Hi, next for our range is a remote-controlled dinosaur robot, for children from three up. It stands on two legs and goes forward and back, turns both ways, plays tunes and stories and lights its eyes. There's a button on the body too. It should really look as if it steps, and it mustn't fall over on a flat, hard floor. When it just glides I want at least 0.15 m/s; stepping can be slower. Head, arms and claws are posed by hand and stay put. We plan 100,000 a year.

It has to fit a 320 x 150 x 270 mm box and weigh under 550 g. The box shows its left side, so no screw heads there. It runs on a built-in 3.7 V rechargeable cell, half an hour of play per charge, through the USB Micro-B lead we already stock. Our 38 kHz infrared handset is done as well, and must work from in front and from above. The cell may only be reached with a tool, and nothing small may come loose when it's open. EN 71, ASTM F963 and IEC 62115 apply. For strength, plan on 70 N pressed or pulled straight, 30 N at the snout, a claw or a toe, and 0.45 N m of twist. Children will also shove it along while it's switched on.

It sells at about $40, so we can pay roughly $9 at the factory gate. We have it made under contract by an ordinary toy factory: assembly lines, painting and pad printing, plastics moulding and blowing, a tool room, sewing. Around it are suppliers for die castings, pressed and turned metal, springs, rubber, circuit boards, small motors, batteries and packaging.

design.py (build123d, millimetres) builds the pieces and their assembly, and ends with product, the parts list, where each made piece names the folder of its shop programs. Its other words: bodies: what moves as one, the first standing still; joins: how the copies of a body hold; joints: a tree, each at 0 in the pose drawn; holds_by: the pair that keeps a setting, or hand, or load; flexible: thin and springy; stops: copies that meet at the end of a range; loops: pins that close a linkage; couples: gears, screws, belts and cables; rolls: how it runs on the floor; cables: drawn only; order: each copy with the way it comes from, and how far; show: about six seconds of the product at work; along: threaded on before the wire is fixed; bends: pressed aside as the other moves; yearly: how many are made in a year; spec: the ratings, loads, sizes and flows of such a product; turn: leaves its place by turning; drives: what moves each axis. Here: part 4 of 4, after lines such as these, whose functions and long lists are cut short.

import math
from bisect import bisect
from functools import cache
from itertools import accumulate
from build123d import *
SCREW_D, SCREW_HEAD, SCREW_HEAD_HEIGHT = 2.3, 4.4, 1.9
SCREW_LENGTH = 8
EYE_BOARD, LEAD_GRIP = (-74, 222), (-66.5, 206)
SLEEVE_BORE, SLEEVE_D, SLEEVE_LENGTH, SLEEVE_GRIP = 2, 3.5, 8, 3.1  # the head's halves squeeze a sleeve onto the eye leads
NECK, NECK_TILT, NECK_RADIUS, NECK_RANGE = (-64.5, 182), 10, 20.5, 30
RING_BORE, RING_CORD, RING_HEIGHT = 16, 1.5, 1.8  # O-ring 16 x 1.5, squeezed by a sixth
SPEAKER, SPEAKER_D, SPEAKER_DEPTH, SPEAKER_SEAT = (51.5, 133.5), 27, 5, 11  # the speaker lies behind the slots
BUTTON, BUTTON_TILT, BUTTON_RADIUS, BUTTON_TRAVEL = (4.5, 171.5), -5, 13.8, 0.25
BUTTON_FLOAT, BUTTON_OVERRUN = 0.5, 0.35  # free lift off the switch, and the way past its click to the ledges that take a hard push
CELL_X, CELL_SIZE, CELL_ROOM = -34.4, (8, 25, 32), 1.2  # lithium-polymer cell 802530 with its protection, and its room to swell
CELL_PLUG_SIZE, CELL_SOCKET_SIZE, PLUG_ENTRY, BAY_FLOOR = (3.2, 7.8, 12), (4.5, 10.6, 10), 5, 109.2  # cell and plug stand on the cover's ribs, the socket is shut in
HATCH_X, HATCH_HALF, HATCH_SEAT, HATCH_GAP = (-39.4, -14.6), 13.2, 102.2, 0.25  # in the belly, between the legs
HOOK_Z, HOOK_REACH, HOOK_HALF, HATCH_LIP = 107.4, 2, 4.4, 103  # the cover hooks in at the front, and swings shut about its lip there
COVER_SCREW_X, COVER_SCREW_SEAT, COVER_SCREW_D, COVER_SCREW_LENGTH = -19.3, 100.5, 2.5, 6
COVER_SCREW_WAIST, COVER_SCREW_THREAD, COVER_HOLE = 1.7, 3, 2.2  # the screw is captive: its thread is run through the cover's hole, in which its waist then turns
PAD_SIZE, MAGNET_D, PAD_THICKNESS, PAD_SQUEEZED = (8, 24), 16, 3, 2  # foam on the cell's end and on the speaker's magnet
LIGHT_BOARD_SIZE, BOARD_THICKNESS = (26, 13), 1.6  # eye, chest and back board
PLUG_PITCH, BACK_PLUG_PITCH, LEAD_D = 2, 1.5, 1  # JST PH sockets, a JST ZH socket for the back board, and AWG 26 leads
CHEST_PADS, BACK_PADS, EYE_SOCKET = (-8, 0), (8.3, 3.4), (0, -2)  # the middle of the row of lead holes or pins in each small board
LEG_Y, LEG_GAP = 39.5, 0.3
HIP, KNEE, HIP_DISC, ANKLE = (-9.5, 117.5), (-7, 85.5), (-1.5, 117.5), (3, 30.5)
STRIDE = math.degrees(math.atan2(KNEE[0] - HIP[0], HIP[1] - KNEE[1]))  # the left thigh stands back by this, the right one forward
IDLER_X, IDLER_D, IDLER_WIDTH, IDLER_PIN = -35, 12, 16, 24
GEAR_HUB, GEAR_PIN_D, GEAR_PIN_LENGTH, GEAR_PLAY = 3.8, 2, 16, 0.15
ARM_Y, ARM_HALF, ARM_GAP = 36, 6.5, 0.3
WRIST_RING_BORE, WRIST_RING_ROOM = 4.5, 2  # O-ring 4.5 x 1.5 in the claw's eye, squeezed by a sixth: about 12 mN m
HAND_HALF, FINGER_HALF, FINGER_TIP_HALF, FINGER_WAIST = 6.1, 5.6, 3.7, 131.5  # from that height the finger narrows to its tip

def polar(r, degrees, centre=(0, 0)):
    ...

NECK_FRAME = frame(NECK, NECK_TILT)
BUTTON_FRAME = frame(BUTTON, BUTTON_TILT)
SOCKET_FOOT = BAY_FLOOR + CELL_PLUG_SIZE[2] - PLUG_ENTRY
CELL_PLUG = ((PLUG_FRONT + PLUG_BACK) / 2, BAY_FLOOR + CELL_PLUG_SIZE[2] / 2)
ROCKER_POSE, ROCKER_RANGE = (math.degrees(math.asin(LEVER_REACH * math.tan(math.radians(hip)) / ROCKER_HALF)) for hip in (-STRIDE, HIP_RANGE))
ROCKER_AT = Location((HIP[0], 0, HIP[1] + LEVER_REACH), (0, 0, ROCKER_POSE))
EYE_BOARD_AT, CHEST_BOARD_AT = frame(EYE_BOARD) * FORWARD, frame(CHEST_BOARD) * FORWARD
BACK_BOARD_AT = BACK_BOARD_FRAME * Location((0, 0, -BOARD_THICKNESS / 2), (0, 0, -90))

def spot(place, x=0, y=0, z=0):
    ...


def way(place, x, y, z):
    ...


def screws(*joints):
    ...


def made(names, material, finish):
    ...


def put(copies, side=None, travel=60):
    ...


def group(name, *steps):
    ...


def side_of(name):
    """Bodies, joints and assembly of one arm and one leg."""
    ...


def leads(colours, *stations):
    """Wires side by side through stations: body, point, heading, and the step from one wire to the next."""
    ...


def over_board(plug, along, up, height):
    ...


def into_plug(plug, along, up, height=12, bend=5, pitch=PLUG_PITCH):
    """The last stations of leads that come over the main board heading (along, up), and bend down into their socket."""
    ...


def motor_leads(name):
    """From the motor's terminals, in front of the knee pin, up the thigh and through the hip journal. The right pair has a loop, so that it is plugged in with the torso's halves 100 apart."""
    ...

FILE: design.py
DOWN, NECK_DOWN, BUTTON_UP = [0, 0, -1], way(NECK_FRAME, 0, 0, -1), way(BUTTON_FRAME, 0, 0, 1)
CELL_LEADS, ROW, PAIR = ("red", "black", "yellow"), (0, PLUG_PITCH, 0), (0, -LEAD_D - 0.2, 0)
SPEAKER_TAGS = polar(10.3, -50, SPEAKER)
CABLES = [
    *motor_leads("left"), *motor_leads("right"),
    *leads(CELL_LEADS, ("torso", (CELL_X, 0, BAY_FLOOR), (0, 0, -1), ROW), ("torso", ((CELL_X + CELL_PLUG[0]) / 2, 0, BAY_FLOOR - 4.3), (1, 0, 0), ROW), ("torso", (CELL_PLUG[0], 0, BAY_FLOOR), (0, 0, 1), ROW)),
    *leads(CELL_LEADS, ("torso", (CELL_PLUG[0], 0, SOCKET_FOOT + CELL_SOCKET_SIZE[2]), (0, 0, 1), ROW), ("torso", (CELL_PLUG[0], 0, 134), (0, 0, 1), ROW),
           ("torso", (-16, 4, 144.5), (1, 0.3, 0), (0, 1.6, 0)), ("torso", (-3, 9.5, 145), (1, 0.2, -0.1), (-0.8, 1.2, -0.8)), *into_plug("cell", 0, -1)),
    *leads(("red", "yellow", "blue", "black"), ("torso", spot(CHEST_BOARD_AT, *CHEST_PADS), (1, 0, 0), (0, 0, PLUG_PITCH)),
           ("torso", (CELL_X, 8, 149.5), (1, 0, 0), (0, 1.6, 0)), ("torso", (2, 10.4, 149.5), (1, 0, 0), (0, 0, -1.4)), *into_plug("chest", 0, -1)),
    *leads(("blue", "red"), *[("head", spot(EYE_BOARD_AT, *EYE_SOCKET, BOARD_THICKNESS + above), (-1, 0, 0), (0, -PLUG_PITCH, 0)) for above in (0.5, 8)],
           ("head", (-87, 0, 215.5), DOWN, PAIR), ("head", (-82, 0, 211.5), (1, 0, 0), PAIR), ("head", (-70.5, 0, 214), (1, 0, 0), PAIR),
           *[("head", (LEAD_GRIP[0], 0, LEAD_GRIP[1] + end * SLEEVE_LENGTH / 2), DOWN, (0, -LEAD_D, 0)) for end in (1, -1)], ("torso", spot(NECK_FRAME), NECK_DOWN, PAIR),
           ("torso", (-38, 1, 154.5), (1, 0, -0.1), PAIR), ("torso", (-10, 14, 152.5), (1, 0.2, 0), PAIR), ("torso", (13, 13.5, 151.5), (1, -0.1, 0), (0, -0.8, 0.9)), *into_plug("eyes", 0, -1)),
    *leads(("red", "yellow", "white", "black"), ("torso", spot(BACK_BOARD_AT, *BACK_PADS), way(BUTTON_FRAME, 0, 0, -1), ROW),
           ("torso", (13, -6, 151.5), (1, 0.5, -0.1), (-0.6, 1.2, 0)), ("torso", (22.5, 7.5, 151.5), (1, 1.2, 0), (-1.1, 1, -0.2)),
           ("torso", (28, 12, 149.5), (1.2, -0.1, -1), (-1.6, -0.1, -0.2)), *into_plug("back", 0, -1, bend=4, pitch=BACK_PLUG_PITCH)[1:]),
    *leads(("black", "red"), *[("torso", (SPEAKER_TAGS[0], y, SPEAKER_TAGS[1]), (0, 1, 0), (0, 0, -3)) for y in (2.8 - SPEAKER_SEAT, -4)],
           ("torso", over_board("speaker", 10.5, 0, 6.5), (0, 1, 0), (0, 0, -1.6)), *into_plug("speaker", -1, 0))]
LEFT, RIGHT = side_of("left"), side_of("right")
BOTH = {key: LEFT[key] + RIGHT[key] for key in LEFT if key != "bodies"}
MOTOR_NAME, SWITCH_NAME = "DC motor, 130 size, 3.7 V 1.5 W, with 8-tooth pinion of module 0.5", "tact switch 6 x 6 x 5, surface mount, 12 V 50 mA"

product = {
    "name": "Remote-controlled walking dinosaur",
    "yearly": 100000,
    "pieces": {
        **made(["Torso left", "Torso right", "Head left", "Head right", "Claw", "Sole plate", "Hip lever", "Detent wheel", "Cell cover", "Wheel",
                   *[f"{side} {piece}" for side in ("Left", "Right") for piece in ("arm", "arm cover", "thigh outer", "thigh inner", "shin outer", "shin inner")]], "ABS", "#f4f4f8 plastic"),
        **made(["Cheek disc", "Hip disc", "Back button"], "ABS", "#1238d8 plastic"),  # dyed, not filled: the button passes infrared to the receiver under it
        **made(["Visor", "Chest window"], "PC", "#0a0a10 plastic"),  # smoked: it passes the lamps' light and infrared
        **made(["Rocker", "Leg rod", "Idler roller", "Crown gear", "Axle gear"], "acetal (POM)", "#ece8dc plastic"),
        "Detent strip": {"folder": "detent_strip", "material": "acetal (POM)", "finish": "#ece8dc plastic", "flexible": True},
        **made(["Cluster gear", "Gear case", "Gear case lid", "Clutch dog"], "PA6", "#e4dcc0 plastic"),  # the axle runs in the case's own bores; the grease on them, on the teeth and on the leg's pivots is left out
        **made(["Tyre"], "TPE", "black rubber"),
        "Axle": {"folder": "axle", "material": "cold-heading steel C10C", "finish": "nickel"},
        "Clutch spring": {"folder": "clutch_spring", "material": "spring steel", "finish": "steel"},
        **made(["Main board", "Eye board", "Chest board", "Back board"], "FR4", "green plastic"),
        "Motor": {"bought": MOTOR_NAME, "finish": "zinc steel", "material": "steel", "grams": 16},
        "Motor shaft": {"bought": MOTOR_NAME, "finish": "steel", "material": "steel", "grams": 1},
        "Capacitor": {"bought": "ceramic disc capacitor 100 nF 50 V", "finish": "#c8742c plastic", "grams": 0.2},
        "Cell": {"bought": "lithium-polymer cell 802530, 3.7 V 550 mAh, 3 C, with protection circuit and thermistor", "finish": "aluminium", "grams": 12},
        "Cell plug": {"bought": "keyed wire-to-wire plug, 3 poles at 2 mm, 2 A", "finish": "white plastic", "grams": 0.25},
        "Cell socket": {"bought": "keyed wire-to-wire socket, 3 poles at 2 mm, 2 A", "finish": "white plastic", "grams": 0.35},
        "Speaker pad": {"bought": f"self-adhesive foam disc {MAGNET_D} x {PAD_THICKNESS}", "finish": "black rubber", "material": "foam", "grams": 0.06},
        "Cell pad": {"bought": f"self-adhesive foam pad {PAD_SIZE[0]} x {PAD_SIZE[1]} x {PAD_THICKNESS}", "finish": "black rubber", "material": "foam", "grams": 0.06},
        "Lead sleeve": {"bought": f"silicone sleeve {SLEEVE_BORE} x {SLEEVE_D} x {SLEEVE_LENGTH}", "finish": "black rubber", "material": "silicone", "grams": 0.06},
        "Speaker": {"bought": "speaker 27 mm, 8 ohm 1 W", "finish": "zinc steel", "grams": 6},
        "Tact switch": {"bought": SWITCH_NAME, "finish": "black plastic", "grams": 0.25},
        "Switch plunger": {"bought": SWITCH_NAME, "finish": "black plastic", "grams": 0.05},
        "Neck ring": {"bought": f"ORING {RING_BORE}x{RING_CORD}"},
        "Wrist ring": {"bought": f"ORING {WRIST_RING_BORE}x{RING_CORD}"},
        "Gear pin": {"bought": f"ISO2338 {GEAR_PIN_D}x{GEAR_PIN_LENGTH}"},
        "Idler pin": {"bought": f"ISO2338 {GEAR_PIN_D}x{IDLER_PIN}"},
        "Cover screw": {"bought": f"captive pan head screw M{COVER_SCREW_D}x{COVER_SCREW_LENGTH}, cross recess, waisted shank", "finish": "zinc steel", "material": "steel", "grams": 0.4,
                        "threads": [{"male": True, "d": COVER_SCREW_D, "pitch": 0.45, "from": [0, 0, COVER_SCREW_THREAD - COVER_SCREW_LENGTH], "to": [0, 0, -COVER_SCREW_LENGTH]}]},
        "Cover nut": {"bought": f"ISO4032 M{COVER_SCREW_D}"},
        "Screw": {"bought": f"TAPPING {SCREW_D}x{SCREW_LENGTH}"}},
    "bodies": {"torso": ["Torso left-1", "Torso right-1"],
               "head": ["Head left-1", "Head right-1", "Visor-1", "Eye board-1", "Lead sleeve-1", "Cheek disc-1", "Cheek disc-2", *screws("head", "left cheek", "right cheek")],
               "button": ["Back button-1", "Switch plunger-1"],  # the button only lies on the plunger, which stays behind when it lifts
               "rocker": ["Rocker-1"], **LEFT["bodies"], **RIGHT["bodies"]},
    "joins": [["Cell pad-1", "Cell-1", "glue"], ["Speaker pad-1", "Speaker-1", "glue"], ["Lead sleeve-1", "Head left-1", "clamp"], ["Tact switch-1", "Back board-1", "solder"], *BOTH["joins"]],
    "joints": [{"name": "neck", "type": "hinge", "on": "torso", "moves": "head", "at": spot(NECK_FRAME), "axis": way(NECK_FRAME, 0, 0, 1), "range": [-NECK_RANGE, NECK_RANGE],
                "holds_by": ["Neck ring-1", "Head left-1"]},
               {"name": "button", "type": "slide", "on": "torso", "moves": "button", "at": spot(BUTTON_FRAME), "axis": way(BUTTON_FRAME, 0, 0, -1), "range": [-BUTTON_FLOAT, BUTTON_TRAVEL],
                "holds_by": ["Switch plunger-1", "Tact switch-1"]},
               {"name": "hip rocker", "type": "hinge", "on": "torso", "moves": "rocker", "at": spot(ROCKER_AT), "axis": [0, 0, 1], "range": [-ROCKER_RANGE - ROCKER_POSE, ROCKER_RANGE - ROCKER_POSE]},
               *BOTH["joints"]],
    "stops": [{"joint": "neck", "at": -NECK_RANGE, "between": ["Head right-1", "Torso right-1"]}, {"joint": "neck", "at": NECK_RANGE, "between": ["Head left-1", "Torso left-1"]},
              {"joint": "button", "at": -BUTTON_FLOAT, "between": ["Back button-1", "Torso left-1"]}, {"joint": "button", "at": BUTTON_TRAVEL, "between": ["Switch plunger-1", "Tact switch-1"]},
              *BOTH["stops"]],
    "loops": BOTH["loops"],
    "couples": BOTH["couples"],
    "bends": BOTH["bends"],
    "drives": BOTH["drives"],
    "rolls": {"along": [-1, 0, 0], "wheels": [["left wheel", "Tyre-1"], ["right wheel", "Tyre-3"], ["left idler", "Idler roller-1"], ["right idler", "Idler roller-2"]]},
    # Rails: VBAT, 3.7 V from the cell through the resettable fuse F1 (it holds 1.1 A and trips at 2); VSW, the same behind the slide switch's MOSFET Q1, 0.8 A running and 1.45 A at most
    # (motors 2 x 0.51, speaker 0.35, lamps 0.08); +3V0, 30 mA from the regulator U2, for the controller U3, the sound memory U4 and the back board; VBUS, 5 V from USB, from which U1 charges the cell at 0.25 A.
    # Motors: the transistor bridges Q8 to Q11 on J3 and Q4 to Q7 on J4, two leads each through knee and hip. They short a motor to stop it, and U3 chops each at 0.51 A, which is 0.9 W in a jammed one.
    # Speaker: Q12, on J5.
    # Eye lamps: Q2, on J7, two leads through the neck. Chest lamp (Q3) and front receiver: J8, four leads. Back button and upper receiver: inputs of U3, on J6, four leads.
    # Leads between boards join pins of the same number. Red is plus: on pin 2 at both ends of the eye leads, and on pin 1 of every other plug.
    # Cell and thermistor: BT1, through the socket in the bay. The slide switch cuts the drives; there are no holding brakes or encoders.
    "cables": CABLES,
    "order": [*BOTH["order"], group("cell", put("Cell-1"), put("Cell pad-1", [0, 0, 1])), group("back board", put("Back board-1"), put(["Tact switch-1", "Switch plunger-1"], BUTTON_UP)),
              put("@left body"), put("Speaker-1", 1), put("Speaker pad-1", 1), put("Main board-1", 1), put(screws("board"), 1), put(["Cover nut-1", "Chest board-1", "Cell socket-1"], 1), put("Chest window-1", 1),
              put("@back board", 1), put("Back button-1", 1), put("Rocker-1", 1),
              # Every lead is now plugged into the main board; the eye leads hang out of the neck, with their sleeve and second plug
              put("@right body", 1, 100), put(screws("torso"), 1), put("Neck ring-1", way(NECK_FRAME, 0, 0, 1), 20), put("@left head", -1),
              put("Lead sleeve-1", 1), put("@right head", 1), put(screws("head"), 1),  # the eye leads are plugged into their board while the head is open
              put(["@cell", "Cell plug-1"], DOWN),
              {"put": ["Cell cover-1"], "turn": {"at": [HATCH_X[0] + HATCH_GAP, 0, HATCH_LIP], "axis": [0, 1, 0], "angle": 35}, "path": [[3, 0, -4], [0, 0, -30]]}, put("Cover screw-1", DOWN)],

    "show": [{"move": {"button": BUTTON_TRAVEL}, "seconds": 0.2},
             {"move": {"button": 0}, "light": True, "seconds": 0.2},
             {"move": {"roll": 20, "left hip": STRIDE + 11}, "seconds": 0.6},
             {"move": {"roll": 45, "left hip": STRIDE - 11}, "seconds": 0.6},
             {"move": {"roll": 70, "left hip": STRIDE + 11}, "seconds": 0.6},
             {"move": {"roll": 90, "left hip": 0}, "seconds": 0.6},
             {"move": {"neck": 28, "left shoulder": 38, "right shoulder": -40, "left wrist": 25, "right wrist": -25}, "seconds": 1},
             {"move": {"neck": -28, "left shoulder": -40, "right shoulder": 33, "left wrist": -25, "right wrist": 25}, "seconds": 1.2},
             {"move": {"roll": 0, "neck": 0, "left shoulder": 0, "right shoulder": 0, "left wrist": 0, "right wrist": 0}, "seconds": 1.2}],
    "spec": {"size": [280, 130, 240], "grams": 460, "volts": 3.7,
             "loads": [{"on": "Torso left-1", "newtons": 70, "way": DOWN, "at": [HIP[0] - 10, -2, 170]}, {"on": "Back button-1", "newtons": 30, "way": DOWN},
                       {"on": "Claw-1", "newtons": 30, "way": [0, 1, 0], "at": [-118, -ARM_Y - (FINGER_HALF + FINGER_TIP_HALF) / 2, 127]}, {"on": "Left shin outer-1", "newtons": 30, "way": [0, 1, 0], "at": [-55, -LEG_Y - 15, 8]},
                       {"joint": "neck", "newton_metres": 1.83}, {"joint": "left shoulder", "newton_metres": 2.05}, {"joint": "left wrist", "newton_metres": 0.45}, {"joint": "left hip", "newton_metres": 1}]}}
